**Background**

A rental firm hires out handling robots to foundries, press shops and vehicle plants for six months to two years at a time. Each unit is unplugged, trucked, stored and set up again by a different crew, and it gets hard use from operators who don't own it. The firm needs a heavy six-axis robot arm with a long reach, to move castings and body parts between stations.

**Goals**

- Carry 260 kg, gripper included, with its centre up to 300 mm ahead of the tool face and 150 mm off that face's axis.
- Reach 3100 mm from the vertical axis to the wrist centre.
- Serve stations all the way round its foot.
- Swing a full load at full reach through 90° in 2 s or less.
- Return to a taught point within ±0.5 mm.
- Keep its position reference for 12 months in store, unplugged.
- Cost no more than €45,000 to make, without the control cabinet, at 400 arms a year.

**Constraints**

- Total mass, with everything that fixes it to the floor: at most 2500 kg, the limit of the yard's trucks.
- It stands on a plain concrete hall floor, and its fixing takes no more than 1.4 × 1.4 m.
- Any drive motor can be exchanged on site, and weighs no more than 50 kg.
- Tool face to ISO 9409-1-200-6-M12, to suit the grippers in the fleet.
- The fleet's control cabinets stay. They supply the motors with 200 V three-phase, and their cables must unplug at the foot.
- Dust and splashing water, IP54; 0 to 45 °C.

## Design

## What 260 kg at 3.1 m asks

With the forearm level, the load's centre lies 1708 + 270 + 300 = 2278 mm ahead of the elbow: 260 × 9.81 × 2.278 = 5.8 kN m. I estimate that wrist, forearm and elbow add 2.7 kN m, so the elbow must hold 8.5 kN m. The whole arm, stretched out, tips its foot with about 21 kN m.

## Keeping the forearm's moment off the shoulder

| Choice | Result at full reach | Verdict |
|---|---|---|
| Elbow motor and reducer at the elbow | J2 holds 7.5 + 8.5 + 1.4 = 17.4 kN m | needs a balancer or a larger drive |
| Elbow driven from the shoulder by crank and link | J2 holds 7.5 kN m | chosen |
| Wrist motors in the wrist | J3 rises from 8.5 to 9.4 kN m | loses |
| Wrist motors behind the elbow | they counterweight the forearm | chosen |

The 400 mm crank, the link and the 1050 mm lower arm form a parallelogram. The forearm keeps its angle to the floor when J2 moves, so its moment goes to J3's motor and J2 carries only weight: 660 kg × 9.81 × 1.014 m = 6.6 kN m, plus 0.9 for the arm and link themselves. That needs no balancer, which saves mass and a service item.

The price is an interlock: the controller keeps J2 + J3 within 65°, before crank, link and lower arm meet. The wrist motors cost three nested drive tubes, and the controller must cancel the coupling between the wrist axes.

## Torque, axis by axis

| Axis | Ratio | Needed, kN m | Lasting | Peak |
|---|---|---|---|---|
| J1 | 195 | 11.2, accelerating | 7.5 | 19.3 |
| J2 | 203.5 | 7.5 | 8.2 | 21.4 |
| J3 | 203.5 | 8.5 | 8.3 | 21.4 |
| J4 | 179 | 1.6 | 1.77 | 3.7 |
| J5 | 179 | 1.6 | 1.72 | 3.6 |
| J6 | 116 | 0.38 | 0.97 | 2.1 |

J1 turns an estimated 5600 kg m², of which the load is 260 × 3.67² = 3500. At 2 rad/s² this takes 11.2 kN m, and 90° takes 1.8 s.

The cost aim decides the drives: one 48 N m motor serves J1 to J3, one 12 N m motor serves J4 to J6, and J2 and J3 share a reducer. All six reducers are cycloidal, and their own main bearings are the joints. J1's spur pair comes before its reducer, so its 0.16 mm of backlash shrinks to 0.16 / 130 / 45 × 3100 = 0.08 mm at full reach.

## The link's pull, and where it closes

At the interlock the link acts on a lever of 400 × cos 65° = 169 mm, and pulls 8.5 / 0.169 = 50 kN. A 6030 bearing between crank and lower arm lies beside the link's plane and takes most of this. The pull closes through the lower arm, and J3's reducer is largely spared.

In that pose a straight link would run into the Ø330 drum round the shoulder. The link is therefore bowed by 98 mm and clears the drum by 43 mm. Bending and pull together bring it to about 60 MPa, and to 60 × 118 / 50 = 142 at J3's limited peak. Ductile iron stands that: it yields at 220 or more, and a pull from 0 to 142 swings by ±71, against a notched fatigue limit of about ±114, or ±90 at that mean stress.

## A long forearm without a long core

A one-piece cored casting 1.36 m long would need a slender core and an even wall all along. I weld an S355 tube, Ø194 × 12, between two cast-steel ends. At the root it carries 8.2 kN m / 294 cm³ = 28 MPa.

The J4 input turns at 120 × 125 / 6 = 2500 rpm, so its Ø60 seal runs at 7.9 m/s. I take FKM for the heat at its lip; the slow seals are NBR.

## Turning right round, and still stopping

A fixed post would block J1 some 5° before each end of its ±180°. The post therefore stands on a lever that swings 45° either way, and the dog under the table stops about 5° past 180°.

## Iron, steel and sheet at 400 a year

Aluminium links would be lighter, but iron already keeps within the mass limit and costs less. At this volume sand patterns pay and dies don't.

| Pieces | Material | Process, and what it asks |
|---|---|---|
| Base, table, turret, shoulder plates, lower arm, crank, link, elbow casing, wrist housings, stop dog | ductile iron | sand casting, then milling: draft, rounded corners, ways out for cores |
| Connector box | aluminium A356 | sand casting |
| Forearm ends, hose bosses; tube | cast steel; S355 | casting and turning; sawing; MAG welding in turned grooves |
| Gears, pinions, wrist shafts | 42CrMo4 | turning, hobbing: room for the hob to run out |
| Gear housing, cartridges, cable pipe, tool flange | C45 | turning |
| Pivot pins, elbow shaft, stop post | 42CrMo4 | turning |
| Stop block and lever | C45 | milling |
| Floor plate and pads; drive tubes | S235; S355 | plasma cutting; sawing and broaching |
| Covers, bracket, panel, elbow box, warning plates | S235 | laser, bending where needed |
| Wrist covers | aluminium 6061, 5052 | turning, milling |
| Motors, reducers, mitre gears, bearings, seals, plugs | bought | – |

The base stands on four pads welded to a 1200 mm square floor plate. Twelve anchors stand round its edge. With the arm pointing to a corner, the anchor opposite pulls most: 21 × 0.785 / 2.6 = 6.3 kN at rest.

## Fifteen lines through a 70 mm pipe

Two sockets on the base's rear panel take the cabinet's power and encoder cables, and a third takes the gripper's. Twelve motor cables, a gripper cable and two air hoses rise through a fixed pipe on J1's axis. Those for J1 end at its motor, and those for J2 and J3 leave through windows in the turret's cheeks. The other nine hang in a slack loop, clamped on both sides of it, and climb through the lower arm. Four D cells on the panel keep the turn counts.

## Putting it together, and changing a motor

Assembly runs upwards: floor plate, base, pipe, J1 reducer and gear, table, turret. Lower arm and crank are joined through their bearing and hoisted between the cheeks, and both reducers go in from outside. Elbow casing, link, wrist gears and motors, forearm and a bench-built wrist follow.

Every motor is held by four screws. J2, J3 and wrist motors come out from outside, and J1's lifts upwards. Each motor also holds its axis's brake, so whatever hangs on that axis must be propped before any motor but J1's comes off. A forgotten prop would drop the arm or its load on the crew, so one screw of each of those five motors also holds a red warning plate, printed with the order to prop first. J2 and J3 must each get a lock pin too, from the turret into lower arm and crank. That need is still missed: the pin's size and place have to be worked out, and the poses in which it locks, since a dead motor can't drive to one.

## Verdicts

The model that follows doesn't yet have the lock pins for J2 and J3; it must have them before release.

| Target | Verdict |
|---|---|
| 260 kg, 300 mm ahead, 150 mm aside | met. While it lifts, J3 lastingly gives 8.3 kN m: too little by about 2% with the forearm level, and by an estimated 4% with it 11° down and the load's centre above the tool face's axis. But a lift takes seconds, and may draw on the peak of 21.4. At rest friction helps the motor, which holds at least 48 × 203.5 = 9.8 kN m, against 8.3 × 1.04 = 8.6 |
| Reach 3100 mm | met as drawn: 370 + 1050 × sin 75° + 1708 × cos 10° + 200 × sin 10° = 3101 mm at J2 = 75°, J3 = −10°. A forearm 3 mm shorter, which the drive tubes' float allows for, would reach 3098 mm, and miss by 2. Before release it must be drawn 3 mm longer, or faced to length within 1 mm after welding |
| All round | met, ±180° |
| 90° in 2 s | 1.8 s by estimate; to be tested |
| ±0.5 mm | to be tested |
| 12 months in store | about 12 Ah at 1 mA gives 500 days; to be tested |
| €45,000 | not costed, which must be done before release; shared motors and reducers, and sand-cast iron, serve it |
| 2500 kg | met, 2185 kg |
| 1.4 m square | met, 1.2 m. The hold in plain concrete isn't shown: the anchors' depth and their pull in an emergency stop must be worked out |
| Motor under 50 kg, exchangeable | met, 40.3 kg, with the axis propped; the lock pins for J2 and J3 are missed |
| Tool face; 200 V; plugs at the foot | met: six M12 on Ø200, Ø125 recess, Ø12 pin hole; 200 V motors; sockets on the base. Still to be asked of the firm: do its cabinets' plugs fit, do their amplifiers peak at 113 A rms for J1 to J3 and 28 A rms for J4 to J6, and can their controllers keep the interlock and J3's limit, and cancel the wrist's coupling? |
| IP54, 0 to 45 °C | to be tested; the base is open below, the cable pipe at its top and the folded elbow box at its corners, so I take sealed plugs, and sockets with potted backs |

Weak spots that I accept, all but the root weld and J1's stop:

- At J3's peak torque by the interlock, the link would pull 21.4 / 0.169 = 127 kN, and the crank bearing is rated 125. The controller must therefore hold J3 to 20 kN m once J2 + J3 is past 60° either way, which leaves 20 / 0.169 = 118 kN. The model has no such limit yet.
- With a tube of Ø170 × 12, the forearm's root weld would see an estimated range of 50 MPa, against a fatigue limit of 52. Its break would drop the load, which asks for a factor of 1.35, or 38.5 MPa. The tube is therefore Ø194 × 12. It makes the forearm about 10 kg heavier, which adds 1% to the moment, and the weld sees 50 × 220 / 294 × 1.01 = 37.8 MPa. That passes by only 2%, so the range must be measured on a first forearm before release.
- The innermost drive tube runs at 2700 rpm, and I estimate that it whirls at 3800.
- J1's stop dog reaches its yield point at the drive's peak torque. It is a part to replace after a crash, but it must first stop the arm, and a full-speed swing brings ½ × 5600 × 1.745² = 8.5 kJ. This stays open: the stop needs a buffer, and a dog sized to suit.

design.py (build123d, millimetres) builds the pieces and their assembly, and ends with product, the parts list, where each made piece names the folder of its shop programs. Its other words: bodies: what moves as one, the first standing still; joins: how the copies of a body hold; joints: a tree, each at 0 in the pose drawn; stops: copies that meet at the end of a range; loops: pins that close a linkage; couples: gears, screws, belts and cables; followers: pushed along until they touch; cables: drawn only; order: each copy with the way it comes from, and how far; show: about six seconds of the product at work; stands: false if it is held, hung or bolted down; mounted: what a wall, door or bench holds; pushed: stays until it is moved on; yearly: how many are made in a year; spec: the ratings, loads, sizes and flows of such a product; drives: what moves each axis; tools: tool points with their payload. Part 1 of 4:

FILE: design.py
"""Each link has its own frame, with X forward, Y to the robot's left and Z up when all axes stand at zero.
Round pieces are drawn about Z, at the levels that they take along their axis in the link."""
import math
from collections import namedtuple
from functools import cache

from build123d import *


# ---------------------------------------------------------------- ways to write sizes

CUT = Mode.SUBTRACT
ON_AXIS = (0, 0)
PITCH = {3: 0.5, 4: 0.7, 5: 0.8, 6: 1, 8: 1.25, 10: 1.5, 12: 1.75, 16: 2, 20: 2.5}
TAP_DRILL = {3: 2.5, 4: 3.3, 5: 4.2, 6: 5, 8: 6.8, 10: 8.5, 12: 10.2, 16: 14, 20: 17.5}
CLEARANCE = {3: 3.2, 4: 4.5, 5: 5.5, 6: 6.6, 8: 9, 10: 11, 12: 13.5, 16: 17.5, 20: 24}
HEAD = {3: 5.5, 4: 7, 5: 8.5, 6: 10, 8: 13, 10: 16, 12: 18, 16: 24, 20: 30}  # ISO 4762
COUNTERBORE = {5: 10, 6: 11, 8: 14, 10: 17, 12: 20, 16: 26, 20: 38}
SLIP, WIDE_SLIP = 0.04, 0.1  # come off every pilot and shaft that is pushed in by hand: in a bored seat, and in a wide, milled one
PRESS, TIGHT = 0.02, 0.08  # interference: of a bearing that shoulders locate (k5 on a shaft, N7 in a hub), and of what only its fit holds
CLOSE = 0.02  # play of a keyed hub, and of a bearing that a nut sets
RUN = 0.2  # gap between the turning parts of a bought unit
LEAD_IN = 1  # chamfer at the mouth of a milled seat
EDGE = 0.5  # chamfer on turned edges

Hole = namedtuple("Hole", "at along d depth size thread sink reamed", defaults=(0, 0, 0, False))
Seat = namedtuple("Seat", "axis centre level way steps")  # a stepped bore in a face that looks along way: (diameter, depth) from the mouth
Round = namedtuple("Round", "outer bore grooves", defaults=((), ()))  # grooves: (diameter, from, to)
Teeth = namedtuple("Teeth", "module count backlash")
Bearing = namedtuple("Bearing", "bore outside width")
Seal = namedtuple("Seal", "bore level way")  # an O-ring in a face that looks along way
Motor = namedtuple("Motor", "flange plate pilot circle screw shaft reach shoulder key rotor length lid end seal")


def point(axis, u, v, level):
    return {"X": (level, u, v), "Y": (u, level, v), "Z": (u, v, level)}[axis]


def polar(radius, angle, centre=ON_AXIS):
    return centre[0] + radius * math.cos(math.radians(angle)), centre[1] + radius * math.sin(math.radians(angle))


def circle(radius, count, start=0, centre=ON_AXIS):
    return [polar(radius, start + 360 * k / count, centre) for k in range(count)]


def grid(us, vs):
    return [(u, v) for u in us for v in vs]


def rectangle(u0, u1, v0, v1):
    return [(u0, v0), (u1, v0), (u1, v1), (u0, v1)]


def window(centre, wide, high):
    return rectangle(centre[0] - wide / 2, centre[0] + wide / 2, centre[1] - high / 2, centre[1] + high / 2)


def mirrored(half):
    """An outline from its half on the +v side."""
    return half + [(p[0], -p[1], *p[2:]) for p in reversed(half)]


def turned_by(points, angle, centre=ON_AXIS):
    return [polar(p[1], angle + 90, polar(p[0], angle, centre)) for p in points]


def steps(start, *lengths):
    """(radius, level) points from (diameter, up to level) steps; a pair of diameters gives a cone."""
    points = []
    for d, end in lengths:
        d0, d1 = d if isinstance(d, tuple) else (d, d)
        points += [p for p in ((d0 / 2, start), (d1 / 2, end)) if p not in points[-1:]]
        start = end
    return points


def tapped(axis, spots, level, way, size, thread, depth=None):
    """Tapped holes in a face that looks along way; blind ones are drilled three pitches deeper."""
    return [Hole(point(axis, *s, level), point(axis, 0, 0, -way), TAP_DRILL[size], depth or thread + math.ceil(3 * PITCH[size]), size, thread) for s in spots]


def passing(axis, spots, level, way, size, depth, sink=0):
    """Clearance holes for screws, with a counterbore or spot face of depth sink."""
    return [Hole(point(axis, *s, level), point(axis, 0, 0, -way), CLEARANCE[size], depth, size, 0, sink) for s in spots]


def reamed(axis, spots, level, way, d, depth):
    return [Hole(point(axis, *s, level), point(axis, 0, 0, -way), d, depth, reamed=True) for s in spots]


# ---------------------------------------------------------------- axes

SHOULDER = (370, 950)  # J2 and J3, ahead of J1 and above the foot
ARM_LENGTH, CRANK_LENGTH = 1050, 400
FOREARM_RISE, FOREARM_LENGTH, FLANGE_REACH = 200, 1708, 270
POSE = {"J1": -90, "J2": -65, "J3": 0, "J4": 0, "J5": 0, "J6": 0}
TRAVEL = {"J1": (-180, 180), "J2": (-75, 75), "J3": (-121, 90), "J4": (-360, 360), "J5": (-125, 125), "J6": (-360, 360)}
INTERLOCK = 65  # the controller keeps J2 + J3 within this, either way
SPEED = {"J1": 100, "J2": 105, "J3": 95, "J4": 120, "J5": 120, "J6": 200}
REDUCTION = {"J1": 45, "J2": 203.5, "J3": 203.5, "J4": 125, "J5": 125, "J6": 81}
REDUCER_TORQUE = {"J1": 7000, "J2": 7000, "J3": 7000, "J4": 1600, "J5": 1600, "J6": 1000}  # N m at 15 rpm, and five times that in an emergency stop
PAYLOAD = 260

# ---------------------------------------------------------------- gears, splines, bearings and motors

J1_WHEEL, J1_PINION = Teeth(2.5, 104, 0.08), Teeth(2.5, 24, 0.08)
WRIST_WHEEL, WRIST_PINION = Teeth(2, 56, 0.08), Teeth(2, 39, 0.08)
TRANSFER = Teeth(2.5, 52, 0.08)
LARGE_MITRE, SMALL_MITRE = Teeth(2.5, 32, 0.15), Teeth(2.5, 20, 0.15)
SPLINE = {"J4": Teeth(1.25, 44, 0.06), "J5": Teeth(1.25, 28, 0.06), "J6": Teeth(1, 18, 0.06)}


def centres(a, b):
    return a.module * (a.count + b.count) / 2


def tip(teeth):
    return teeth.module * (teeth.count + 2)


def neck(teeth):
    """The diameter beside the teeth that lets the hob run out."""
    return math.floor(teeth.module * (teeth.count - 2.5) - 0.3)


BEARINGS = {
    "6030": Bearing(150, 225, 35), "61820": Bearing(100, 125, 13), "32212": Bearing(60, 110, 30), "6012": Bearing(60, 95, 18),
    "6210": Bearing(50, 90, 20), "6010": Bearing(50, 80, 16), "eye": Bearing(50, 84, 54), "61808": Bearing(40, 52, 7),
    "6204": Bearing(20, 47, 14), "6804": Bearing(20, 32, 7),
}
RACEWAY = {"61820": (5, 1), "6804": (3, 0.5)}  # width, depth
NEEDLES = {40: Round(steps(-20, (47, 0)), steps(-20, (40.04, 0))), 20: Round(steps(-16, (26, 0)), steps(-16, (20.04, 0)))}
THRUST_BEARING, CUP_SUNK = Bearing(20, 35, 4), 0.5  # behind the first mitre gear of J6; the needle cup beside it lies back from its washer
SHIMS = {60: (75, 0.5), 50: (62, 4), 40: (50, 3), 20: (28, 3)}  # shim packs and thrust washers, picked to set preload or end play: outside, thickness
CORD, GROOVE_WIDE, GROOVE_DEEP = 3, 1.35, 0.78  # O-rings of the reducers; a groove in cords, for 22% of squeeze and 75% of fill
CIRCLIPS = {50: (47, 57.2, 2, 2.15), 40: (37.5, 46.3, 1.75, 1.85), 20: (19, 24.2, 0.8, 0.9)}  # DIN 471, and a spiral ring: groove, outside, thickness, groove width
SEALS = {"pipe": Bearing(80, 125, 12), "elbow": Bearing(75, 95, 10), "transfer": Bearing(95, 110, 9), "bell": Bearing(60, 80, 8), "carrier": Bearing(55, 70, 8)}  # DIN 3760
FAST_SEALS = ("bell", "carrier")  # on the input of the J4 reducer, one each side of its grease
LOCK_NUT, LOCK_PITCH = Bearing(60, 80, 11), 2  # DIN 981 KM12
STUB, STUB_KEY, STUB_KEY_LENGTH = 16, (5, 2.3), 16  # shaft ends of the J6 train; DIN 6885 key: width, depth in the hub
END_WASHERS = {12: (48, 5), 8: (32, 4), 6: (22, 3)}  # by screw: diameter, thickness

LARGE = Motor(flange=174, plate=18, pilot=114.3, circle=100, screw=12, shaft=35, reach=79, shoulder=6, key=(10, 3.3), rotor=(102, 22, 165), length=238, lid=14, end=285, seal=(125, 3))
SMALL = Motor(flange=130, plate=14, pilot=110, circle=72.5, screw=8, shaft=24, reach=48, shoulder=7, key=(8, 3.3), rotor=(72, 18, 130), length=205, lid=8, end=246, seal=(114, 2.5))
TORQUE = {LARGE: (48, 124), SMALL: (12, 25)}  # N m: lasting, and at the amplifier's peak current (1.1 N m/A at 113 A, 0.9 N m/A at 28 A)
ENCODER_CAP, ENCODER_ROOM, POWER_SOCKET, SIGNAL_SOCKET = 84, 68, 28, 16
BOARD_D, BOARD_THICK, BOARD_BACK, BOARD_SPOTS, MAGNET_GAP = 60, 1.6, 16, grid((-24, 24), (0,)), 2.5  # the encoder's board, ahead of the cap's end
BOARD_PLUG = (0, -22)  # its connector faces the socket in the cap
SOCKET_BACK, SOCKET_HIGH = 30, 22  # the power socket: ahead of the motor's rear end, and how far it stands out
PLUG_BEND = {POWER_SOCKET: (34, 45), SIGNAL_SOCKET: (22, 32)}  # angled plugs: out to the bend, on to the cable
WARNING_PLATE = (1, 50, 45)  # thickness, width, reach beyond the motor's screw that holds it
WARNED = {"J2": 0, "J3": 0, "J4": 3, "J5": 2, "J6": 3}  # which of the four screws that is: one at an open corner

# ---------------------------------------------------------------- floor plate and base

FLOOR_SIDE, FLOOR_THICK = 1200, 30
ANCHORS = [p for p in grid(*[(-555, -185, 185, 555)] * 2) if 555 in map(abs, p)]
ANCHOR, ANCHOR_HIGH, FLOOR_OUTLINE = 20, 100, rectangle(*[-FLOOR_SIDE / 2, FLOOR_SIDE / 2] * 2)
ANCHOR_HOLES = passing("Z", ANCHORS, FLOOR_THICK, 1, ANCHOR, FLOOR_THICK)
PAD_OUTLINE, PAD_CORNER, PAD_THICK = rectangle(285, 490, -105, 105), 15, 30
FOOT_SPOTS = [(sx * x, sy * y) for x, y in ((270, 230), (230, 270)) for sx, sy in grid((1, -1), (1, -1))]
PAD_HOLES = tapped("Z", turned_by([p for p in FOOT_SPOTS if min(p) > 0], -45), PAD_THICK, 1, 20, PAD_THICK, PAD_THICK)

BASE_X, BASE_Y, FOOT_HIGH, DECK, COLLAR_TOP, BASE_WALL = 348, 305, 40, 168, 210, 20
FOOT_OUTLINE = mirrored([(BASE_X - 3, 275), (318, BASE_Y - 3), (-318, BASE_Y - 3), (3 - BASE_X, 275)])
BASE_OUTLINE = mirrored([(BASE_X, 148), (262, 182), (196, 232), (186, BASE_Y), (-186, BASE_Y), (-196, 232), (-262, 182), (-BASE_X, 170)])
BASE_ROOM = mirrored([(BASE_X - 40, 140), (252, 164), (178, 220), (168, BASE_Y - 22), (-168, BASE_Y - 22), (-178, 220), (-252, 164), (22 - BASE_X, 152)])
BASE_COLLAR = [(226, DECK - 4), (284, DECK - 4), (268, 180), (262, 196), (261, COLLAR_TOP), (226, COLLAR_TOP)]
BASE_NOTCH = (24, 20, 88)  # deep, half as wide, high
SIDE_PAD, SIDE_FACE, SIDE_WINDOW = rectangle(-170, 100, 8, 162), BASE_Y + 3, rectangle(-140, 70, 35, 135)
SIDE_SPOTS, SIDE_COVER = grid((-158, 88), (20, 150)), 3
LIFT_PAD, LIFT_SPOTS = rectangle(132, 174, 8, 162), [(153, 75), (153, 137)]
REAR_PAD, REAR_FACE, REAR_WINDOW = rectangle(-150, 150, 14, 162), -BASE_X - 2, rectangle(-100, 100, 45, 135)
REAR_SPOTS = grid((-126, 126), (50, 130))
PIPE_SEAT, PIPE_TOP, PIPE_BORE, STOP_SEAT = 172, 500, 70, 172
PIPE_SPOTS, PIPE_FLANGE = circle(54, 4, 45), 5  # the screws' heads stand under the turning carrier of J1
J1_CASE_SPOTS, J1_PILOT = circle(246, 24, 7.5), 450
STOP_PIVOT, STOP_SPOTS = (-316, 0), grid((-308,), (-95, 95))
STOP_OUTLINE, STOP_TOP = rectangle(-346, -286, -115, 115), 212
J1_DRAIN = (0, -150)  # under the deck, behind the side cover
BASE_SEATS = [Seat("Z", ON_AXIS, COLLAR_TOP, 1, [(J1_PILOT, 30)]), Seat("Z", ON_AXIS, PIPE_SEAT, 1, [(80, 26)])]
FOOT_HOLES = passing("Z", FOOT_SPOTS, FOOT_HIGH, 1, 20, FOOT_HIGH, 5)
JACK_HOLES = tapped("Z", grid((-295, 295), (-280, 280)), FOOT_HIGH, 1, 12, FOOT_HIGH, FOOT_HIGH)
BASE_HOLES = (FOOT_HOLES + JACK_HOLES
              + tapped("Z", J1_CASE_SPOTS, COLLAR_TOP, 1, 12, 32) + tapped("Z", PIPE_SPOTS, PIPE_SEAT, 1, 6, 14) + tapped("Z", STOP_SPOTS, STOP_SEAT, 1, 16, 24, 24)
              + tapped("Z", [J1_DRAIN], DECK - BASE_WALL, -1, 10, 12, BASE_WALL)
              + tapped("Y", SIDE_SPOTS, -SIDE_FACE, -1, 6, 12) + tapped("X", REAR_SPOTS, REAR_FACE, -1, 10, 18)
              + [h for s in (1, -1) for h in tapped("Y", LIFT_SPOTS, s * SIDE_FACE, s, 12, 14)])

BOX_END, BOX_WALL, BOX_FLOOR, PANEL_THICK = -471.5, 9, 12, 5
BOX_OUTLINE, BOX_ROOM = rectangle(-265, 265, 10, 208), rectangle(-243, 243, 10 + BOX_WALL, 208 - BOX_WALL)
PANEL_SPOTS = grid((-254, 254), (26, 109, 192))
BOX_BOLT_HOLES = passing("X", REAR_SPOTS, REAR_FACE - BOX_FLOOR, -1, 10, BOX_FLOOR, 2)
EARTH_SPOT, EARTH_LUG = (160, 172), (1.5, 24, 3.5)  # on bare metal; the lug: thickness, reach, height of its wire
BOX_HOLES = BOX_BOLT_HOLES + tapped("X", PANEL_SPOTS, BOX_END, -1, 6, 12) + tapped("X", [EARTH_SPOT], REAR_FACE, 1, 6, BOX_FLOOR, BOX_FLOOR)
PANEL_OUTLINE = rectangle(-263, 263, 12, 206)
PANEL_SOCKETS = [((208, 105), 44, 130), ((148, 105), 44, 130), ((-150, 85), 44, 84)]  # power, encoders, user: place, width, height
BATTERY_BOX, BATTERY_LID, BATTERY_AT, BATTERY_SPOTS = (104, 70), 20, (0, 105), grid((-45, 45), (105,))  # side, depth
CELL, CELL_GRID = (33, 61), 17.5  # IEC R20 (D)
AIR_SPOTS, AIR_FITTING, ROUND_SOCKET, SOCKET_FLANGE = [(-205, 65), (-205, 105), (85, 85)], 16, 24, 5
SOCKET_SPOTS = [(y, z + s * (high / 2 - 7)) for (y, z), wide, high in PANEL_SOCKETS for s in (1, -1)]
PANEL_HOLES = tapped("Z", SOCKET_SPOTS + BATTERY_SPOTS, 0, -1, 5, PANEL_THICK, PANEL_THICK)

STOP_ARM, STOP_LEVER, STOP_SWING, STOP_DOWEL = 100, (212.3, 242.3, 60), 45, (25, 50)  # lever: underside, top, width
STOP_SHANK, STOP_PIN, STOP_PIN_SUNK = 36, 20, 9  # the post in the lever; the shoulder screw, and its depth in the block
STOP_POST = Round(steps(STOP_LEVER[0] + 1, (STOP_SHANK + TIGHT, STOP_LEVER[1]), (44, 292)))
STOP_DOWELS = [polar((STOP_LEVER[2] + STOP_DOWEL[0]) / 2, 180 + s * (STOP_SWING + 90), polar(50, 180 + s * STOP_SWING, STOP_PIVOT)) for s in (1, -1)]
STOP_BOLT_HOLES = passing("Z", STOP_SPOTS, STOP_TOP, 1, 16, STOP_TOP - STOP_SEAT, 17)
STOP_BLOCK_HOLES = STOP_BOLT_HOLES + reamed("Z", STOP_DOWELS, STOP_TOP, 1, STOP_DOWEL[0], 28)
STOP_PIN_SEAT = Seat("Z", STOP_PIVOT, STOP_TOP, 1, [(STOP_PIN, STOP_PIN_SUNK)])
STOP_PIN_HOLES = tapped("Z", [STOP_PIVOT], STOP_TOP - STOP_PIN_SUNK, 1, 16, *[STOP_TOP - STOP_PIN_SUNK - STOP_SEAT] * 2)
STOP_LEVER_HOLES = reamed("Z", [ON_AXIS], STOP_LEVER[1], 1, STOP_PIN, 30)
STOP_POST_SEAT = Seat("Z", (-STOP_ARM, 0), STOP_LEVER[1], 1, [(STOP_SHANK, 30)])

# ---------------------------------------------------------------- J1

TABLE_UNDER, TABLE_TOP, TABLE_D, TABLE_PILOT = 322, 350, 688, 300
J1_FLANGE_TOP, J1_GEAR_LEVEL, J1_GEAR_WIDE = 282, 412, 28  # the gears under the dome
J1_GEAR_SEAT, J1_GEAR_TOP, J1_GEAR_PILOT, J1_INPUT_BORE = J1_GEAR_LEVEL + 10, J1_GEAR_LEVEL + J1_GEAR_WIDE, 100, 84
J1_HUB_D, J1_BEARING_AT = 106, 457  # the centre gear's hub, up to its bearing
J1_HUB_TOP = J1_BEARING_AT + BEARINGS["61820"].width
J1_MOTOR_ANGLE, J1_MOTOR_LEVEL = 225, 490
J1_MOTOR_AT = polar(centres(J1_WHEEL, J1_PINION), J1_MOTOR_ANGLE)
J1_CASE = Round(steps(184, (J1_PILOT - WIDE_SLIP, COLLAR_TOP), (520, J1_FLANGE_TOP), (464, 318)), steps(184, (424, 200), (440, 300), (424, 318)))
J1_CARRIER = Round(steps(186, (424 - RUN, 200.1), (440 - RUN, 299.9), (424 - RUN, TABLE_UNDER), (TABLE_PILOT - WIDE_SLIP, 330)), steps(186, (100 + RUN, 230), (112 + RUN, 250), (100 + RUN, 330)))
J1_INPUT = Round(steps(200, (100, 230.1), (112, 249.9), (100, J1_GEAR_SEAT - 16), (176, J1_GEAR_SEAT), (J1_GEAR_PILOT - SLIP, J1_GEAR_SEAT + 7)), steps(200, (J1_INPUT_BORE, J1_GEAR_SEAT + 7)))
J1_CASE_SEALS, J1_CARRIER_SEALS = [Seal(458, COLLAR_TOP, -1)], [Seal(320, TABLE_UNDER, 1)]
J1_CASE_HOLES = passing("Z", J1_CASE_SPOTS, J1_FLANGE_TOP, 1, 12, J1_FLANGE_TOP - COLLAR_TOP)
J1_CARRIER_SPOTS = [polar(192, J1_MOTOR_ANGLE + a) for a in range(45, 316, 15)]
J1_CARRIER_HOLES = tapped("Z", J1_CARRIER_SPOTS, TABLE_UNDER, 1, 16, 30)
J1_GEAR_SPOTS = circle(78, 8)
J1_INPUT_HOLES = tapped("Z", J1_GEAR_SPOTS, J1_GEAR_SEAT, 1, 8, 16, 16)
CENTRE_GEAR = Round(steps(J1_GEAR_LEVEL, (tip(J1_WHEEL), J1_GEAR_TOP), (J1_HUB_D, J1_BEARING_AT), (BEARINGS["61820"].bore + PRESS, J1_HUB_TOP)),
                    steps(J1_GEAR_LEVEL, (225, J1_GEAR_SEAT), (J1_GEAR_PILOT, J1_GEAR_SEAT + 10), (J1_INPUT_BORE, J1_HUB_TOP)))
CENTRE_GEAR_HOLES = passing("Z", J1_GEAR_SPOTS, J1_GEAR_TOP, 1, 8, J1_GEAR_TOP - J1_GEAR_SEAT, 8)
J1_PINION_BAND = (-LARGE.reach - 1, -48)
J1_PINION_BLANK = Round(steps(J1_PINION_BAND[0], (tip(J1_PINION), J1_PINION_BAND[1]), (52, -LARGE.shoulder)), steps(J1_PINION_BAND[0], (LARGE.shaft + CLOSE, -LARGE.shoulder)))
CABLE_PIPE = Round(steps(PIPE_SEAT - 10, (80 - SLIP, PIPE_SEAT), (128, PIPE_SEAT + PIPE_FLANGE), (80, PIPE_TOP)), steps(PIPE_SEAT - 10, (PIPE_BORE, PIPE_TOP)))
PIPE_HOLES = passing("Z", PIPE_SPOTS, PIPE_SEAT + PIPE_FLANGE, 1, 6, PIPE_FLANGE)

DOME, DOME_ROOM, DOME_BOSS = (158, 468), (140, 450), (72, J1_MOTOR_LEVEL)  # radius, top
PEDESTAL, PEDESTAL_ROOM = 85, (68, 466)
J1_NIPPLE = polar(114, 135)
GRIP, GRIP_EYE, GRIP_WINDOW, GRIP_SPOTS = (76, 70, 14), (56, 26), (64, 38), grid((0,), (-28, 28))  # a harness clamp, the wall's window behind it, its screws
BRACKET_FACE, BRACKET_EYE, BRACKET_TOE, BRACKET_WIDE, BRACKET_THICK = 132, (-40, 570), 90, 84, 5  # carries the first clamp
BRACKET_SPOTS = grid((99,), (BRACKET_EYE[0] - 20, BRACKET_EYE[0] + 20))
BRACKET_HOLES = tapped("X", turned_by(GRIP_SPOTS, 0, BRACKET_EYE), BRACKET_FACE, 1, 5, BRACKET_THICK, BRACKET_THICK)
TABLE_RING, TABLE_RELIEF = 246, (278, 29)  # where the turret stands; its relief round the pedestal: radius, half angle
TURRET_CIRCLE = 266
TURRET_SPOTS = [polar(TURRET_CIRCLE, a) for a in (-45, -30, -15, 0, 15, 30, 45, 90, 108, 126, 144, 162, 180, 258, 274)]
DOWEL, DOWEL_ANGLES = (12, 30), (99, -22.5)
TURRET_DOWELS = [polar(TURRET_CIRCLE, a) for a in DOWEL_ANGLES]
DOG_SPOTS = grid((316,), (-54, -18, 18, 54))
# The centre gear's bearing is tight on the gear's hub, which turns under the load; its outer ring slides into an H7 seat from below, and floats 2 short of the floor
TABLE_SEATS = [Seat("Z", ON_AXIS, TABLE_UNDER, -1, [(TABLE_PILOT, 10)]), Seat("Z", ON_AXIS, DOME_ROOM[1], -1, [(BEARINGS["61820"].outside + CLOSE, J1_HUB_TOP + 2 - DOME_ROOM[1])]),
               Seat("Z", ON_AXIS, DOME_BOSS[1], 1, [(SEALS["pipe"].outside, SEALS["pipe"].width), (116, DOME_BOSS[1] - J1_HUB_TOP - 2)]), Seat("Z", J1_MOTOR_AT, J1_MOTOR_LEVEL, 1, [(LARGE.pilot, 24)])]
TABLE_BOLT_HOLES = passing("Z", J1_CARRIER_SPOTS, TABLE_TOP - 2, 1, 16, 26, 2)
DOG_BOLT_HOLES = passing("Z", DOG_SPOTS, TABLE_TOP, 1, 12, TABLE_TOP - TABLE_UNDER, 13)
TABLE_HOLES = (TABLE_BOLT_HOLES + DOG_BOLT_HOLES + tapped("Z", TURRET_SPOTS, TABLE_TOP, 1, 16, 28, 28) + reamed("Z", TURRET_DOWELS, TABLE_TOP, 1, DOWEL[0], 15)
               + tapped("Z", circle(LARGE.circle, 4, 0, J1_MOTOR_AT), J1_MOTOR_LEVEL, 1, LARGE.screw, 22) + tapped("Z", circle(324, 16, 11.25)[1:-1], TABLE_TOP, 1, 12, 28, 28)
               + tapped("Z", BRACKET_SPOTS, DOME[1], 1, 6, 9) + tapped("Z", [J1_NIPPLE], DOME[1], 1, 10, 12, DOME[1] - DOME_ROOM[1]))
DOG_BLOCK, DOG_UNDER, DOG_TIP = rectangle(296, 338, -76, 76), 262, (374, 436, 15)  # tip: from, to, half as wide
DOG_PLATE = mirrored([(DOG_TIP[1], DOG_TIP[2]), (DOG_TIP[0], DOG_TIP[2]), (340, 78), (294, 78)])
DOG_HOLES = tapped("Z", DOG_SPOTS, TABLE_UNDER, 1, 12, 20)

# ---------------------------------------------------------------- turret and shoulder drives

TURRET_D, TURRET_FLANGE, TURRET_WALL, BOX_UNDER = 588, 400, 20, 416
CHEEK, CHEEK_IN, EAR, RING_D, CHEEK_BORE = 288, 209, 231, 496, 400
EAR_END, SKIRT, SKIRT_TOP, BULGE, BULGE_HALF = -48, 235, 578, 281, 108
TURRET_PLAN = mirrored([(700, CHEEK), (100, CHEEK, 20), (45, EAR, 20), (EAR_END, EAR, 6)])
TURRET_PLAN_ROOM = mirrored([(720, CHEEK - TURRET_WALL), (109, CHEEK - TURRET_WALL, 10), (54, CHEEK_IN, 30), (-70, CHEEK_IN)])
NOSE, CHIN, FRONT_CHAMFER = (659, 771), (497, 472), (76, 58)
TURRET_SIDE = [(EAR_END, 396), (100, 396), (100, BOX_UNDER), (430, BOX_UNDER, 60), (*CHIN, 80), (*NOSE, 8), (603, 827), (500, 1000), (250, 1080), (145, 1050), (EAR_END, 820, 20)]
TURRET_SIDE_ROOM = [(-70, TURRET_FLANGE), (120, TURRET_FLANGE), (120, 436), (423, 436, 40), (481, 484, 60), (700, 888), (700, 1300), (-70, 1300)]
SKIRT_NOTCH = [(160, 600), (160, 463, 40), (-88, 463, 40), (-88, 600)]
CHEEK_WINDOWS = {1: rectangle(-21, 42, 644, 713), -1: rectangle(0, 86, 758, 864)}
FORK_PADS = [rectangle(102, 210, 428, 478), rectangle(320, 420, 428, 478)]
FORK_SPOTS = grid((126, 156, 186, 340, 370, 400), (455,))
EAR_PAD, EAR_SPOTS, SKIRT_SPOTS = rectangle(-42, -12, 722, 806), grid((-27,), (742, 786)), grid((0, 20), (480,))
CHEEK_SPOTS = circle(227, 12, 15)
STOP_CIRCLE, STOP_ANGLES = 238, ((1, -49.5), (-1, -93.5), (-1, 213.5))  # side, angle from forward to up: met 2 degrees past the ends of J2 and J3
STOP_BOSSES = [(side, polar(STOP_CIRCLE, angle, SHOULDER)) for side, angle in STOP_ANGLES]
STOP_BOSS_D, BUFFER = 56, (68, 132, 170)  # buffer: diameter, from, to
TURRET_SEATS = [Seat("Y", SHOULDER, s * CHEEK, s, [(CHEEK_BORE, 12)]) for s in (1, -1)]
TURRET_BOLT_HOLES = passing("Z", TURRET_SPOTS, TURRET_FLANGE, 1, 16, TURRET_FLANGE - TABLE_TOP)
CLAMP_SPOTS, CLAMP_EYE = {1: (0, 628), -1: (24, 742)}, 38
CHEEK_HOLES = {s: tapped("Y", turned_by(CHEEK_SPOTS, 0, SHOULDER), s * CHEEK, s, 16, 32, CHEEK - CHEEK_IN) for s in (1, -1)}
TURRET_HOLES = (TURRET_BOLT_HOLES + reamed("Z", TURRET_DOWELS, TABLE_TOP, -1, DOWEL[0], 17) + tapped("Y", EAR_SPOTS, EAR + 4, 1, 10, 16)
                + [h for s in (1, -1) for h in CHEEK_HOLES[s] + tapped("Y", FORK_SPOTS, s * (CHEEK + 4), s, 12, 14) + tapped("Y", SKIRT_SPOTS, s * EAR, s, 8, 16, 16)
                   + tapped("Y", [CLAMP_SPOTS[s]], s * EAR, s, 8, 16)])

HUB_FACE, CARRIER_FACE, MOTOR_FACE, PLATE_RIM, PLATE_WEB = 160, 300, 337, 324, 318
HUB_PILOT, CARRIER_PILOT, CASE_FLANGE = 320, 316, 192
CASE_SPOTS, CARRIER_SPOTS = circle(182, 24, 7.5), circle(143, 20)
PLATE_LAND = 120  # inside it the plate stands clear of the carrier
SHOULDER_PLATE = [(0, CARRIER_FACE + 4), (PLATE_LAND - 4, CARRIER_FACE + 4), (PLATE_LAND, CARRIER_FACE), (CARRIER_PILOT / 2, CARRIER_FACE), (CARRIER_PILOT / 2, 290), (173, 290), (175, CHEEK - 8), ((CHEEK_BORE - WIDE_SLIP) / 2, CHEEK - 8), ((CHEEK_BORE - WIDE_SLIP) / 2, CHEEK),
                  (RING_D / 2, CHEEK), (RING_D / 2 - 1, PLATE_RIM), (207, PLATE_RIM), (204, PLATE_WEB), (172, PLATE_WEB), (164, PLATE_RIM + 2), (162, MOTOR_FACE), (0, MOTOR_FACE)]
PLATE_SEAT = Seat("Z", ON_AXIS, MOTOR_FACE, 1, [(LARGE.pilot, MOTOR_FACE - CARRIER_FACE)])
PLATE_RIM_HOLES = passing("Z", CHEEK_SPOTS, PLATE_RIM, 1, 16, PLATE_RIM - CHEEK, 17)
PLATE_CARRIER_HOLES = passing("Z", CARRIER_SPOTS, MOTOR_FACE, 1, 16, MOTOR_FACE - CARRIER_FACE)
PLATE_GAPS, PLATE_NIPPLE, PLATE_DRAIN = (90, 210, 330), (0, 112), (0, -112)
PLATE_HOLES = (PLATE_RIM_HOLES + PLATE_CARRIER_HOLES + tapped("Z", circle(LARGE.circle, 4, 45), MOTOR_FACE, 1, LARGE.screw, 22) + tapped("Z", [PLATE_NIPPLE, PLATE_DRAIN], MOTOR_FACE, 1, 10, 12, 33)
               + tapped("Z", [polar(229, g + a) for g in PLATE_GAPS for a in (22.5, 37.5, 52.5, 60, 67.5, 82.5, 97.5)], PLATE_RIM, 1, 10, 15))
SHOULDER_CASE = Round(steps(150, (HUB_PILOT - WIDE_SLIP, HUB_FACE), (395, CASE_FLANGE), (338, 286)), steps(156, (CARRIER_PILOT + RUN, 175), (326, 265), (CARRIER_PILOT + RUN, 286)))
SHOULDER_CARRIER = Round(steps(158, (CARRIER_PILOT - WIDE_SLIP, 175.1), (326 - RUN, 264.9), (CARRIER_PILOT - WIDE_SLIP, CARRIER_FACE)), steps(158, (56 + RUN, 220), (68 + RUN, 240), (56 + RUN, CARRIER_FACE)))
SHOULDER_INPUT = Round(steps(157, (56, 220.1), (68, 239.9), (56, MOTOR_FACE - LARGE.shoulder)), steps(MOTOR_FACE - LARGE.reach - 3, (LARGE.shaft + CLOSE, MOTOR_FACE - LARGE.shoulder)))
SHOULDER_SEALS = [Seal(250, CARRIER_FACE, 1)]
SHOULDER_CASE_HOLES = passing("Z", CASE_SPOTS, CASE_FLANGE, 1, 12, CASE_FLANGE - HUB_FACE)
SHOULDER_CARRIER_HOLES = tapped("Z", CARRIER_SPOTS, CARRIER_FACE, 1, 16, 28)

# ---------------------------------------------------------------- lower arm, crank and link

HUB_D, HUB_BACK, BARREL_D, BARREL_ROOM, BARREL_END, LUG_R = 400, 130, 330, 292, 92, 260
ARM_WALL, ARM_EDGE, ARM_REAR = 16, 22, -74
ARM_SIDE = [(ARM_REAR, 10), (158, 10), (201, 213, 200), (201, 637, 160), (78, ARM_LENGTH), (ARM_REAR, ARM_LENGTH)]
ARM_FRONT = [(-156, 10), (-156, 262, 200), (-166, 365, 200), (-166, 580, 600), (-196, ARM_LENGTH), (196, ARM_LENGTH), (166, 580, 600), (166, 365, 50), (BARREL_END - 3, 268, 50), (BARREL_END - 3, 10)]
ARM_LUGS = [(-8, 38), (106, 128)]  # angles from forward to up
FORK_GAP, ELBOW_BOSS, ELBOW_FACE = 146, 164, {1: 220, -1: 236}
CROTCH = [(-100, 700), (20, 860, 60), (200, 885), (200, 1200), (-100, 1200)]
ABOVE_ROOM = [(-100, 672), (29, 843, 60), (220, 869), (220, 1200), (-100, 1200)]
PRONG_POCKET = [(-52, 800), (5, 880), (84, 891), (66, 955), (-52, 955)]  # the rib ahead of it feeds the crotch from the elbow's boss
BARREL_WINDOW, ARM_EYE, CROTCH_WINDOW = rectangle(-95, 5, -125, -10), (-62, 226), rectangle(-110, -20, 745, 835)  # a core's way out, and ways for the harness
ARM_BOSSES = [(-8, 312), (70, 304), (146, 274), (8, 815), (98, 764), (-40, 726), (46, 674)]
ARM_RECESS, ARM_RECESS_FLOOR, CAP_EAR = rectangle(130, 176, 296, 440), -157, (0, ARM_LENGTH - 92)
ELBOW_AT, CAP_THICK = (0, ARM_LENGTH), 5
CAP_SPOTS = circle(72, 4, 25)
ELBOW_HUB, ELBOW_BEARING_AT = 140, 167
CRANK_BEARING, CRANK_BEARING_END = BEARINGS["6030"], BARREL_END - 2  # it hands the link's pull from the crank to the lower arm
CRANK_BEARING_AT = CRANK_BEARING_END - CRANK_BEARING.width
BARREL_BOSS, BARREL_LEDGE, BARREL_BOSS_END = 260, 210, CRANK_BEARING_AT - 10  # round that bearing: outside, bore behind it, inner end
ARM_SEATS = ([Seat("Y", ON_AXIS, -HUB_FACE, -1, [(HUB_PILOT, 12)]), Seat("Y", ON_AXIS, BARREL_END, 1, [(CRANK_BEARING.outside - PRESS, BARREL_END - CRANK_BEARING_AT), (BARREL_LEDGE, BARREL_END - BARREL_BOSS_END)])]
             + [Seat("Y", ELBOW_AT, s * y, s, [(110 - TIGHT, y - ELBOW_BEARING_AT), (95, y - FORK_GAP)]) for s, y in ELBOW_FACE.items()])
ARM_BOSS_FACE = [(s, 164 if s[1] < 400 else 180 + 6 * (s[1] > 740)) for s in ARM_BOSSES]
ARM_HOLES = (tapped("Y", CASE_SPOTS, -HUB_FACE, -1, 12, 26, 36) + [h for s, y in ELBOW_FACE.items() for h in tapped("Y", turned_by(CAP_SPOTS, 0, ELBOW_AT), s * y, s, 6, 12)]
             + [h for s, y in ARM_BOSS_FACE for h in tapped("Y", [s], -y, -1, 10, 12)] + tapped("X", turned_by(GRIP_SPOTS, 0, ARM_EYE), ARM_REAR, -1, 5, 9))
ELBOW_NUT_AT = ELBOW_BEARING_AT + BEARINGS["32212"].width
ELBOW_SHAFT = Round(steps(-212, (60 - CLOSE, 212)))
ELBOW_SHIM_AT = ELBOW_BEARING_AT - SHIMS[60][1]
ELBOW_SPACER = Round(steps(ELBOW_HUB, (75, ELBOW_SHIM_AT)), steps(ELBOW_HUB, (60.1, ELBOW_SHIM_AT)))

LINK_MID, LINK_EYE, LINK_EYE_D, LINK_BAR, LUG_GAP = 97, 56, 114, 48, 32
LINK_OUTLINE = [(-54, 0), (-145, 288, 200), (-157, 425, 200), (-50, ARM_LENGTH), (52, ARM_LENGTH), (-42, 400, 150), (-37, 326, 150), (52, 0)]
LINK_BOSSES = [(-126, 305), (-131, 372)]
LINK_SEATS = [Seat("Y", (0, z), LINK_MID + LINK_EYE / 2, 1, [(BEARINGS["eye"].outside - TIGHT, LINK_EYE)]) for z in (0, ARM_LENGTH)]
LINK_HOLES = tapped("Y", LINK_BOSSES, LINK_MID + LINK_BAR / 2 + 2, 1, 8, 14)
PIN_D, PIN_FACE, PIN_CAP, SLEEVE_FACE, LUG_D = 62, 81, (115, 12), 67, 112  # levels count from the link's middle
PIN_SPOTS, PIN_END = circle(46, 10, 18), -48  # the pin under its cap
LINK_PIN = Round(steps(PIN_END, (50 - CLOSE, 27), (PIN_D - SLIP, PIN_FACE), (PIN_CAP[0], PIN_FACE + PIN_CAP[1])))
PIN_CAP_HOLES = passing("Z", PIN_SPOTS, PIN_FACE + PIN_CAP[1], 1, 6, PIN_CAP[1], 6)
PIN_HOLES = PIN_CAP_HOLES + tapped("Z", [ON_AXIS], PIN_END, -1, 10, 24)
PIN_SLEEVE = Round(steps(-SLEEVE_FACE, (PIN_D - SLIP, -27)), steps(-SLEEVE_FACE, (17, -57), (11, PIN_END - 2), (50 + CLOSE, -27)))

PIVOT_AT = (-CRANK_LENGTH, 0)
CRANK_SIDE = [(-100, 60), (-290, 30, 100), (-390, 52), (-415, -50), (-205, -98, 100), (-90, -165)]
CRANK_RIB = [(-100, 45), (-285, 22), (-296, -68), (-200, -88), (-90, -135)]
CRANK_BRIDGE = [(-268, 10), (-296, -2), (-338, -28), (-352, -58), (-268, -78)]
CRANK_LUG_SIDE = [(-266, 12), (-385, 52), (-412, -52), (-266, -80)]
CRANK_LUG, CRANK_BACK, CRANK_WEB, CRANK_SPIGOT = (81.5, 112), 97, 118, (CRANK_BEARING.bore + PRESS, CRANK_BEARING_AT)
CRANK_SEATS = [Seat("Y", ON_AXIS, HUB_FACE, 1, [(HUB_PILOT, 12)]), Seat("Y", PIVOT_AT, LINK_MID + PIN_FACE, 1, [(PIN_D, PIN_FACE + SLEEVE_FACE)])]
CRANK_HOLES = tapped("Y", CASE_SPOTS, HUB_FACE, 1, 12, 26, 33) + tapped("Y", turned_by(PIN_SPOTS, 0, PIVOT_AT), LINK_MID + PIN_FACE, 1, 6, 14)

# ---------------------------------------------------------------- elbow casing and forearm

TUBE_AXIS = (0, FOREARM_RISE)
WRIST_MOTOR_ANGLE = {"J4": 90, "J5": 180, "J6": 0}
WRIST_MOTOR_AT = {j: polar(centres(WRIST_WHEEL, WRIST_PINION), a, TUBE_AXIS) for j, a in WRIST_MOTOR_ANGLE.items()}
WRIST_MOTOR_FACE, MOTOR_PLATE, WRIST_GEAR_WIDE = -183, 20, 16
GEAR_PLANE = {"J4": -118, "J5": -138, "J6": -158}
PINION_BOSS_END = {"J4": -78, "J5": -102, "J6": -102}
CASING_FLANGE, CASING_BARREL, CASING_ROOM, PINION_BOSS, PINION_ROOM = (300, -40), 226, 192, 116, 88
MOTOR_PLATE_OUTLINE = [(-182, 190), (-100, 108), (100, 108), (182, 190), (182, 210), (10, 382), (-10, 382), (-182, 210)]
BEAM_END, BEAM_RIGHT, BEAM_LEFT, BEAM_TOP, CASING_WALL = -326, -100, LINK_MID - LUG_GAP, 75, 16
BEAM_SIDE = [(-4, -44), (-40, -53), (BEAM_END, -53), (BEAM_END, BEAM_TOP), (-178, BEAM_TOP), (-150, 150), (-4, 150)]
BEAM_ROOM = [(-66, -70), (BEAM_END - 10, -70), (BEAM_END - 10, 30), (BEAM_END + 30, BEAM_TOP - CASING_WALL), (-66, BEAM_TOP - CASING_WALL)]
HUB_ROOM, HUB_ROOM_HALF = [(-146, -37), (-60, -37), (-60, 20), (-40, 46), (-40, 86), (-146, 86)], 80
BEAM_ROOM_LEFT, WING_ROOM = LINK_MID - PIN_FACE - 2, rectangle(-106, -60, -37, 54)  # the heavy left wall runs on over this room to the flange, which feeds it
WING_SIDE = [(-4, -44), (-40, -53), (-120, -53), (-300, 34), (-335, 50), (-335, BEAM_TOP - 2), (-178, BEAM_TOP - 2), (-150, 150), (-4, 150)]
WING_POCKET = [(-122, -22), (-262, 52), (-122, 52)]
CASING_LUG_SIDE = [(-245, 40), (-300, 72), (-420, 72), (-456, 30), (-456, -22), (-415, -58), (-380, -54)]
CASING_BRIDGE = [(-246, 41), (-300, 71), (-345, 71), (-338, 50), (-292, 30)]
CASING_PAD, CASING_PAD_SPOTS = rectangle(-405, -340, 36, 62), grid((-390, -355), (49,))
BEAM_BOSSES, ELBOW_BOX_SPOTS = [(-282, 36), (-212, 36), (-115, 90), (-65, 90)], grid((-314,), (-35, 45))
FOREARM_SPOTS, FOREARM_PILOT, HOUSING_SEAT = circle(135, 20, 9), 200, -30
HOUSING_SPOTS = circle(82, 6, 30)
CASING_SEATS = ([Seat("X", TUBE_AXIS, 0, 1, [(FOREARM_PILOT, -HOUSING_SEAT), (130, 48)]), Seat("Y", PIVOT_AT, LINK_MID - PIN_FACE, -1, [(PIN_D, PIN_FACE + SLEEVE_FACE)])]
                + [Seat("X", at, WRIST_MOTOR_FACE, -1, [(SMALL.pilot, 7)]) for at in WRIST_MOTOR_AT.values()] + [Seat("Y", ON_AXIS, s * ELBOW_HUB, s, [(60, 55)]) for s in (1, -1)])
CASING_NIPPLE, CASING_SEAL, BEAM_EYE = (-72, FOREARM_RISE), Seal(210, 0, 1), (-257, -40)
CASING_HOLES = (tapped("X", turned_by(FOREARM_SPOTS, 0, TUBE_AXIS), 0, 1, 12, 24) + tapped("X", turned_by(HOUSING_SPOTS, 0, TUBE_AXIS), HOUSING_SEAT, 1, 8, 18, 18)
                + [h for at in WRIST_MOTOR_AT.values() for h in tapped("X", circle(SMALL.circle, 4, 0, at), WRIST_MOTOR_FACE, -1, SMALL.screw, 14, 17)]
                + tapped("Y", turned_by(PIN_SPOTS, 0, PIVOT_AT), LINK_MID - PIN_FACE, -1, 6, 14) + tapped("Y", BEAM_BOSSES, BEAM_RIGHT - 3, -1, 10, 12)
                + tapped("Y", ELBOW_BOX_SPOTS, BEAM_RIGHT, -1, 6, 11) + tapped("Y", CASING_PAD_SPOTS, LINK_MID + SLEEVE_FACE + 3, 1, 8, 12)
                + [h for s in (1, -1) for h in tapped("Y", [CASING_NIPPLE], s * 120, s, 10, 12, 26)] + tapped("Z", turned_by(GRIP_SPOTS, 90, BEAM_EYE), BEAM_TOP - CASING_WALL, -1, 5, 9))
ELBOW_BOX, ELBOW_BOX_SHEET, ELBOW_BOX_RELIEF = (-445, -302, -58, 104, -4), 2.5, 8  # rear, front, bottom, top, left side; one round socket for the hand
ELBOW_SOCKET, ELBOW_AIR = (-72, 62), [(-35, -25), (-35, 15)]

HOUSING_REAR, HOUSING_FRONT, J4_THREAD_END = -92, -14, 2  # three gears on nested shafts
GEAR_HOUSING = Round(steps(HOUSING_REAR, (120, HOUSING_SEAT - 8), (130 - WIDE_SLIP, HOUSING_SEAT), (186, HOUSING_FRONT)), steps(HOUSING_REAR, (95 - PRESS, HOUSING_REAR + 18), (86, HOUSING_FRONT - 18), (95 - PRESS, HOUSING_FRONT)))
HOUSING_HOLES = passing("Z", HOUSING_SPOTS, HOUSING_FRONT, 1, 8, HOUSING_FRONT - HOUSING_SEAT, 8)
REAR_SPLINE = {"J4": (20, 50), "J5": (152, 180), "J6": (200, 225)}  # from the elbow
FRONT_SPLINE = {"J4": (-402, -372), "J5": (-435, -407), "J6": (-480, -455)}  # from the wrist centre
DRIVE_TUBE = {"J4": (65, 5), "J5": (45, 5), "J6": (30, 6)}  # diameter, wall; straight within 0.3
TUBE_FLOAT = 3  # at each end, for the length of the forearm as welded
GEAR_BAND = {j: (x, x + WRIST_GEAR_WIDE) for j, x in GEAR_PLANE.items()}
END_PLAY = 0.1
CLIP_AT = {40: REAR_SPLINE["J4"][1] + SHIMS[40][1] + END_PLAY, 20: REAR_SPLINE["J5"][1] + SHIMS[20][1] + END_PLAY}
J4_GEAR = Round(steps(GEAR_PLANE["J4"], (tip(WRIST_WHEEL), GEAR_BAND["J4"][1]), (70, HOUSING_REAR), (60 + PRESS, HOUSING_FRONT - 1), ((60 + PRESS, 60), HOUSING_FRONT), (LOCK_NUT.bore, J4_THREAD_END), (neck(SPLINE["J4"]), REAR_SPLINE["J4"][0]), (tip(SPLINE["J4"]), REAR_SPLINE["J4"][1])),
                steps(GEAR_PLANE["J4"], (52 - PRESS, GEAR_PLANE["J4"] + 7), (48, GEAR_PLANE["J4"] + 9), (42, REAR_SPLINE["J4"][1] - 21), (47 - PRESS, REAR_SPLINE["J4"][1])))
J5_GEAR = Round(steps(GEAR_PLANE["J5"], (tip(WRIST_WHEEL), GEAR_BAND["J5"][1]), (43, GEAR_PLANE["J4"]), (40 + PRESS, GEAR_PLANE["J4"] + 7), ((40 + PRESS, 40), GEAR_PLANE["J4"] + 9), (40, REAR_SPLINE["J5"][0] - 14), (neck(SPLINE["J5"]), REAR_SPLINE["J5"][0]), (tip(SPLINE["J5"]), REAR_SPLINE["J5"][1])),
                steps(GEAR_PLANE["J5"], (32 - PRESS, GEAR_PLANE["J5"] + 7), (28, GEAR_PLANE["J5"] + 9), (22, REAR_SPLINE["J5"][1] - 17), (26 - PRESS, REAR_SPLINE["J5"][1])), [(CIRCLIPS[40][0], CLIP_AT[40], CLIP_AT[40] + CIRCLIPS[40][3])])
J6_GEAR = Round(steps(GEAR_PLANE["J6"], (tip(WRIST_WHEEL), GEAR_BAND["J6"][1]), (23.5, GEAR_PLANE["J5"])), steps(GEAR_PLANE["J6"], (STUB + CLOSE, GEAR_PLANE["J5"])))
J6_GEAR_SHAFT = Round(steps(GEAR_PLANE["J6"] + 0.5, (STUB, GEAR_PLANE["J5"]), (20, REAR_SPLINE["J6"][0] - 12), (neck(SPLINE["J6"]), REAR_SPLINE["J6"][0]), (20, REAR_SPLINE["J6"][1])), (), [(CIRCLIPS[20][0], CLIP_AT[20], CLIP_AT[20] + CIRCLIPS[20][3])])
PINION_BAND = {j: (WRIST_MOTOR_FACE - b, WRIST_MOTOR_FACE - a) for j, (a, b) in GEAR_BAND.items()}  # along the motor's axis
PINION_SEAT, PINION_HUB = -SMALL.reach - 1, 44

WRIST_PINIONS = {j: Round(steps(min(a, PINION_SEAT), *[(PINION_HUB, a)] * (a > PINION_SEAT), (tip(WRIST_PINION), b), (PINION_HUB, -SMALL.shoulder)),
                          steps(min(a, PINION_SEAT), *[(34, PINION_SEAT)] * (a < PINION_SEAT), (SMALL.shaft + CLOSE, -SMALL.shoulder))) for j, (a, b) in PINION_BAND.items()}

TUBE_D, TUBE_WALL, TUBE_FROM, TUBE_TO, BELL_FACE = 194, 12, 115, 1218, 1363
TUBE_SPIGOT, BEAD, J4_PILOT = TUBE_D - 2 * TUBE_WALL - 0.4, 205, 200
ROOT_THICK, SPIGOT_LONG, SPIGOT_BORE = 16, 12, 152
WELD_LAND, WELD_GAP, WELD_BEVEL, WELD_TOE = 1.5, 5, 30, 6  # single-bevel butt welds: the tube stops on a land that the root run melts, and the spigot backs it
WELD_FLOOR, WELD_TOP = TUBE_D / 2 - TUBE_WALL + WELD_LAND, BEAD / 2 + 4
WELD_GROOVE = [(WELD_FLOOR, 0), (WELD_FLOOR, WELD_GAP), (WELD_TOP, WELD_GAP + (WELD_TOP - WELD_FLOOR) * math.tan(math.radians(WELD_BEVEL))), (WELD_TOP, 0)]
WELD_RUN_OUT = [(TUBE_D / 2, 0), (BEAD / 2 - 3, 0), (TUBE_D / 2, -WELD_TOE)]
SEAMS = {"root": (TUBE_FROM, -1), "bell": (TUBE_TO, 1)}  # the tube's end, and the way into the casting
ROOT_PILOT = [((FOREARM_PILOT - WIDE_SLIP) / 2 - EDGE, -8), ((FOREARM_PILOT - WIDE_SLIP) / 2, EDGE - 8), ((FOREARM_PILOT - WIDE_SLIP) / 2, 0)]
ROOT_SKIN = [(CASING_FLANGE[0] / 2, 0), (CASING_FLANGE[0] / 2, ROOT_THICK), (100, ROOT_THICK, 20), (99, 80, 30), (BEAD / 2 + 2.5, 98, 20), (BEAD / 2 - 3, TUBE_FROM)]
ROOT_SPIGOT = [(TUBE_SPIGOT / 2, TUBE_FROM), (TUBE_SPIGOT / 2, TUBE_FROM + SPIGOT_LONG - 1), (TUBE_SPIGOT / 2 - 1, TUBE_FROM + SPIGOT_LONG)]
ROOT_ROOM = [(SPIGOT_BORE / 2, TUBE_FROM + SPIGOT_LONG), (80, 50, 80), (86, -8)]
ROOT_HOLES = passing("Z", FOREARM_SPOTS, ROOT_THICK, 1, 12, ROOT_THICK)
J4_CASE_SPOTS = circle(126.5, 16, 11.25)
BELL_D = 276
BELL_SPIGOT = [(TUBE_SPIGOT / 2 - 1, TUBE_TO - SPIGOT_LONG), (TUBE_SPIGOT / 2, TUBE_TO - SPIGOT_LONG + 1), (TUBE_SPIGOT / 2, TUBE_TO)]
BELL_SKIN = [(BEAD / 2 - 3, TUBE_TO), (BEAD / 2 + 2.5, TUBE_TO + 14, 16), (100, TUBE_TO + 34, 20), (106, 1287, 50), (BELL_D / 2, 1329, 24), (BELL_D / 2, BELL_FACE)]
BELL_FLOOR, WEB_THICK, WEB_HUB, WEB_BORE = BELL_FACE - 14, 12, 104, 72  # a dished web and its seal keep the grease in the J4 reducer
BELL_SEAL, BELL_SEAL_AT = SEALS["bell"], BELL_FLOOR - SEALS["bell"].width - LEAD_IN
BELL_SEAT = [(J4_PILOT / 2 + LEAD_IN, BELL_FACE), (J4_PILOT / 2, BELL_FACE - LEAD_IN), (J4_PILOT / 2, BELL_FLOOR), (96, BELL_FLOOR)]
WEB_FRONT = [(95, 1331, 4), (WEB_HUB / 2, BELL_FLOOR)]
WEB_SEAT = [(BELL_SEAL.outside / 2 + LEAD_IN, BELL_FLOOR), (BELL_SEAL.outside / 2, BELL_FLOOR - LEAD_IN), (BELL_SEAL.outside / 2, BELL_SEAL_AT), (WEB_BORE / 2, BELL_SEAL_AT), (WEB_BORE / 2, BELL_FLOOR - WEB_THICK)]
BELL_ROOM = [(WEB_HUB / 2, BELL_FLOOR - WEB_THICK, 10), (94, 1315, 6), (84, 1265, 60), (SPIGOT_BORE / 2, TUBE_TO - SPIGOT_LONG)]
BELL_PLUG = BELL_FACE - 22
BELL_PORTS = [h for axis in "XY" for h in tapped(axis, [(0, BELL_PLUG)], -BELL_D / 2, -1, 10, 14, 46)]  # the grease goes in on the right
BELL_HOLES = tapped("Z", J4_CASE_SPOTS, BELL_FACE, 1, 10, 21) + BELL_PORTS
HOSE_BOSSES, HOSE_BOSS, HOSE_BOSS_TOP = (156, 326, 1025), (44, 78), 107
HOSE_BOSS_HOLES = tapped("Z", grid((0,), (-22, 22)), HOSE_BOSS_TOP, 1, 8, 8, 10)

# ---------------------------------------------------------------- wrist; levels count from the wrist centre

J4_SEAT, NECK_FACE, NECK_FLANGE, NECK_D, NECK_ROOM = BELL_FACE - FOREARM_LENGTH, -260, (210, -232), 120, 96
CARRIER_SEAL, CARRIER_SEAL_AT = SEALS["carrier"], -270
J4_CASE = Round(steps(J4_SEAT - 10, (J4_PILOT - WIDE_SLIP, J4_SEAT), (272, J4_SEAT + 22), (234, NECK_FACE - 2)), steps(J4_SEAT - 10, (186, -335), (220, -275), (208 + RUN, NECK_FACE - 2)))
J4_CARRIER = Round(steps(J4_SEAT - 8, (186 - RUN, -334.9), (220 - RUN, -275.1), (208, NECK_FACE), (130 - SLIP, NECK_FACE + 4)), steps(J4_SEAT - 8, (BELL_SEAL.bore + RUN, -320), (66 + RUN, -300), (58 + RUN, CARRIER_SEAL_AT), (CARRIER_SEAL.outside, NECK_FACE + 4)))
J4_INPUT = Round(steps(FRONT_SPLINE["J4"][0], (tip(SPLINE["J4"]), FRONT_SPLINE["J4"][1]), ((tip(SPLINE["J4"]), BELL_SEAL.bore), FRONT_SPLINE["J4"][1] + 4), (BELL_SEAL.bore, -319.9), (66, -300.1), (58, CARRIER_SEAL_AT - 2),
                       (CARRIER_SEAL.bore, NECK_FACE)), steps(FRONT_SPLINE["J4"][0], (42, NECK_FACE)))
J4_CASE_SEALS, J4_CARRIER_SEALS = [Seal(210, J4_SEAT, -1)], [Seal(140, NECK_FACE, 1)]
J4_CASE_HOLES = passing("Z", J4_CASE_SPOTS, J4_SEAT + 22, 1, 10, 22)
NECK_SPOTS = circle(90, 18)
J4_CARRIER_HOLES = tapped("Z", NECK_SPOTS, NECK_FACE, 1, 10, 21)
J5_FACE, CROSS_FACE, J5_DISC, HEAD_D, J5_SPOTS = 66, 72, 210, 126, circle(76, 12, 15)
CARTRIDGE_D, CARTRIDGE_SPOTS = 62, circle(39, 4, 45)
INPUT_SEAT, INPUT_SPOTS = NECK_FACE + 14, circle(57, 4, 45)  # for the flange of the input cartridge
HEAD_ROOM, MITRE_ROOM, MITRE_ROOM_END = 79, 85, -30  # as cored, and as milled round the teeth of the J5 reducer's mitre gear
WRIST_HEAD = [(0, -J5_FACE), (J5_DISC / 2, -J5_FACE), (J5_DISC / 2, -46, 8), (HEAD_D / 2, -18, 36), (HEAD_D / 2, 52, 14), (54, 63), (54, CROSS_FACE), (0, CROSS_FACE)]
WRIST_NECK = [(NECK_FLANGE[0] / 2, NECK_FACE), (NECK_FLANGE[0] / 2, NECK_FLANGE[1], 5), (NECK_D / 2, NECK_FLANGE[1], 18), (NECK_D / 2, 0)]
WRIST_BODY_SEATS = [Seat("X", ON_AXIS, NECK_FACE, -1, [(130, INPUT_SEAT - NECK_FACE), (102, 45)]), Seat("Y", ON_AXIS, -J5_FACE, -1, [(120, 4), (90 - PRESS, 20)]), Seat("Y", ON_AXIS, CROSS_FACE, 1, [(CARTRIDGE_D, 36)])]
NECK_HOLES = passing("X", NECK_SPOTS, NECK_FLANGE[1], 1, 10, NECK_FLANGE[1] - NECK_FACE)
WRIST_BODY_HOLES = (NECK_HOLES + [h for s in J5_SPOTS for h in tapped("Y", [s], -J5_FACE, -1, 12, *(27, 27) if s[0] < -70 else (22,))] + tapped("Y", CARTRIDGE_SPOTS, CROSS_FACE, 1, 6, 12)
                    + tapped("X", INPUT_SPOTS, INPUT_SEAT, -1, 5, 14))

MITRE_FRONT, MITRE_BACK, MITRE_HUB = 19.5, 38, 28  # the small mitre gear, from its apex
BIG_MITRE_SEAT, BIG_MITRE_SPLINE, BIG_MITRE_RECESS = 46, (43, 80), 38
INPUT_REAR, INPUT_WIDE = NECK_FACE + 4.3, BEARINGS["6010"].width  # clear of the J4 carrier's pilot, so that the neck seats on its face
INPUT_CARTRIDGE = Round(steps(INPUT_REAR, (130 - 1, INPUT_SEAT), (102 - WIDE_SLIP, NECK_FACE + 44), (92, -BIG_MITRE_SEAT - 3)), steps(INPUT_REAR, (80 - PRESS, INPUT_REAR + INPUT_WIDE), (72, -BIG_MITRE_SEAT - INPUT_WIDE), (80 - PRESS, -BIG_MITRE_SEAT - 3)))
INPUT_HOLES = passing("Z", INPUT_SPOTS, INPUT_REAR, -1, 5, INPUT_SEAT - INPUT_REAR, 5.2)
J5_NOSE = (-66, -MITRE_BACK - THRUST_BEARING.width - END_PLAY)
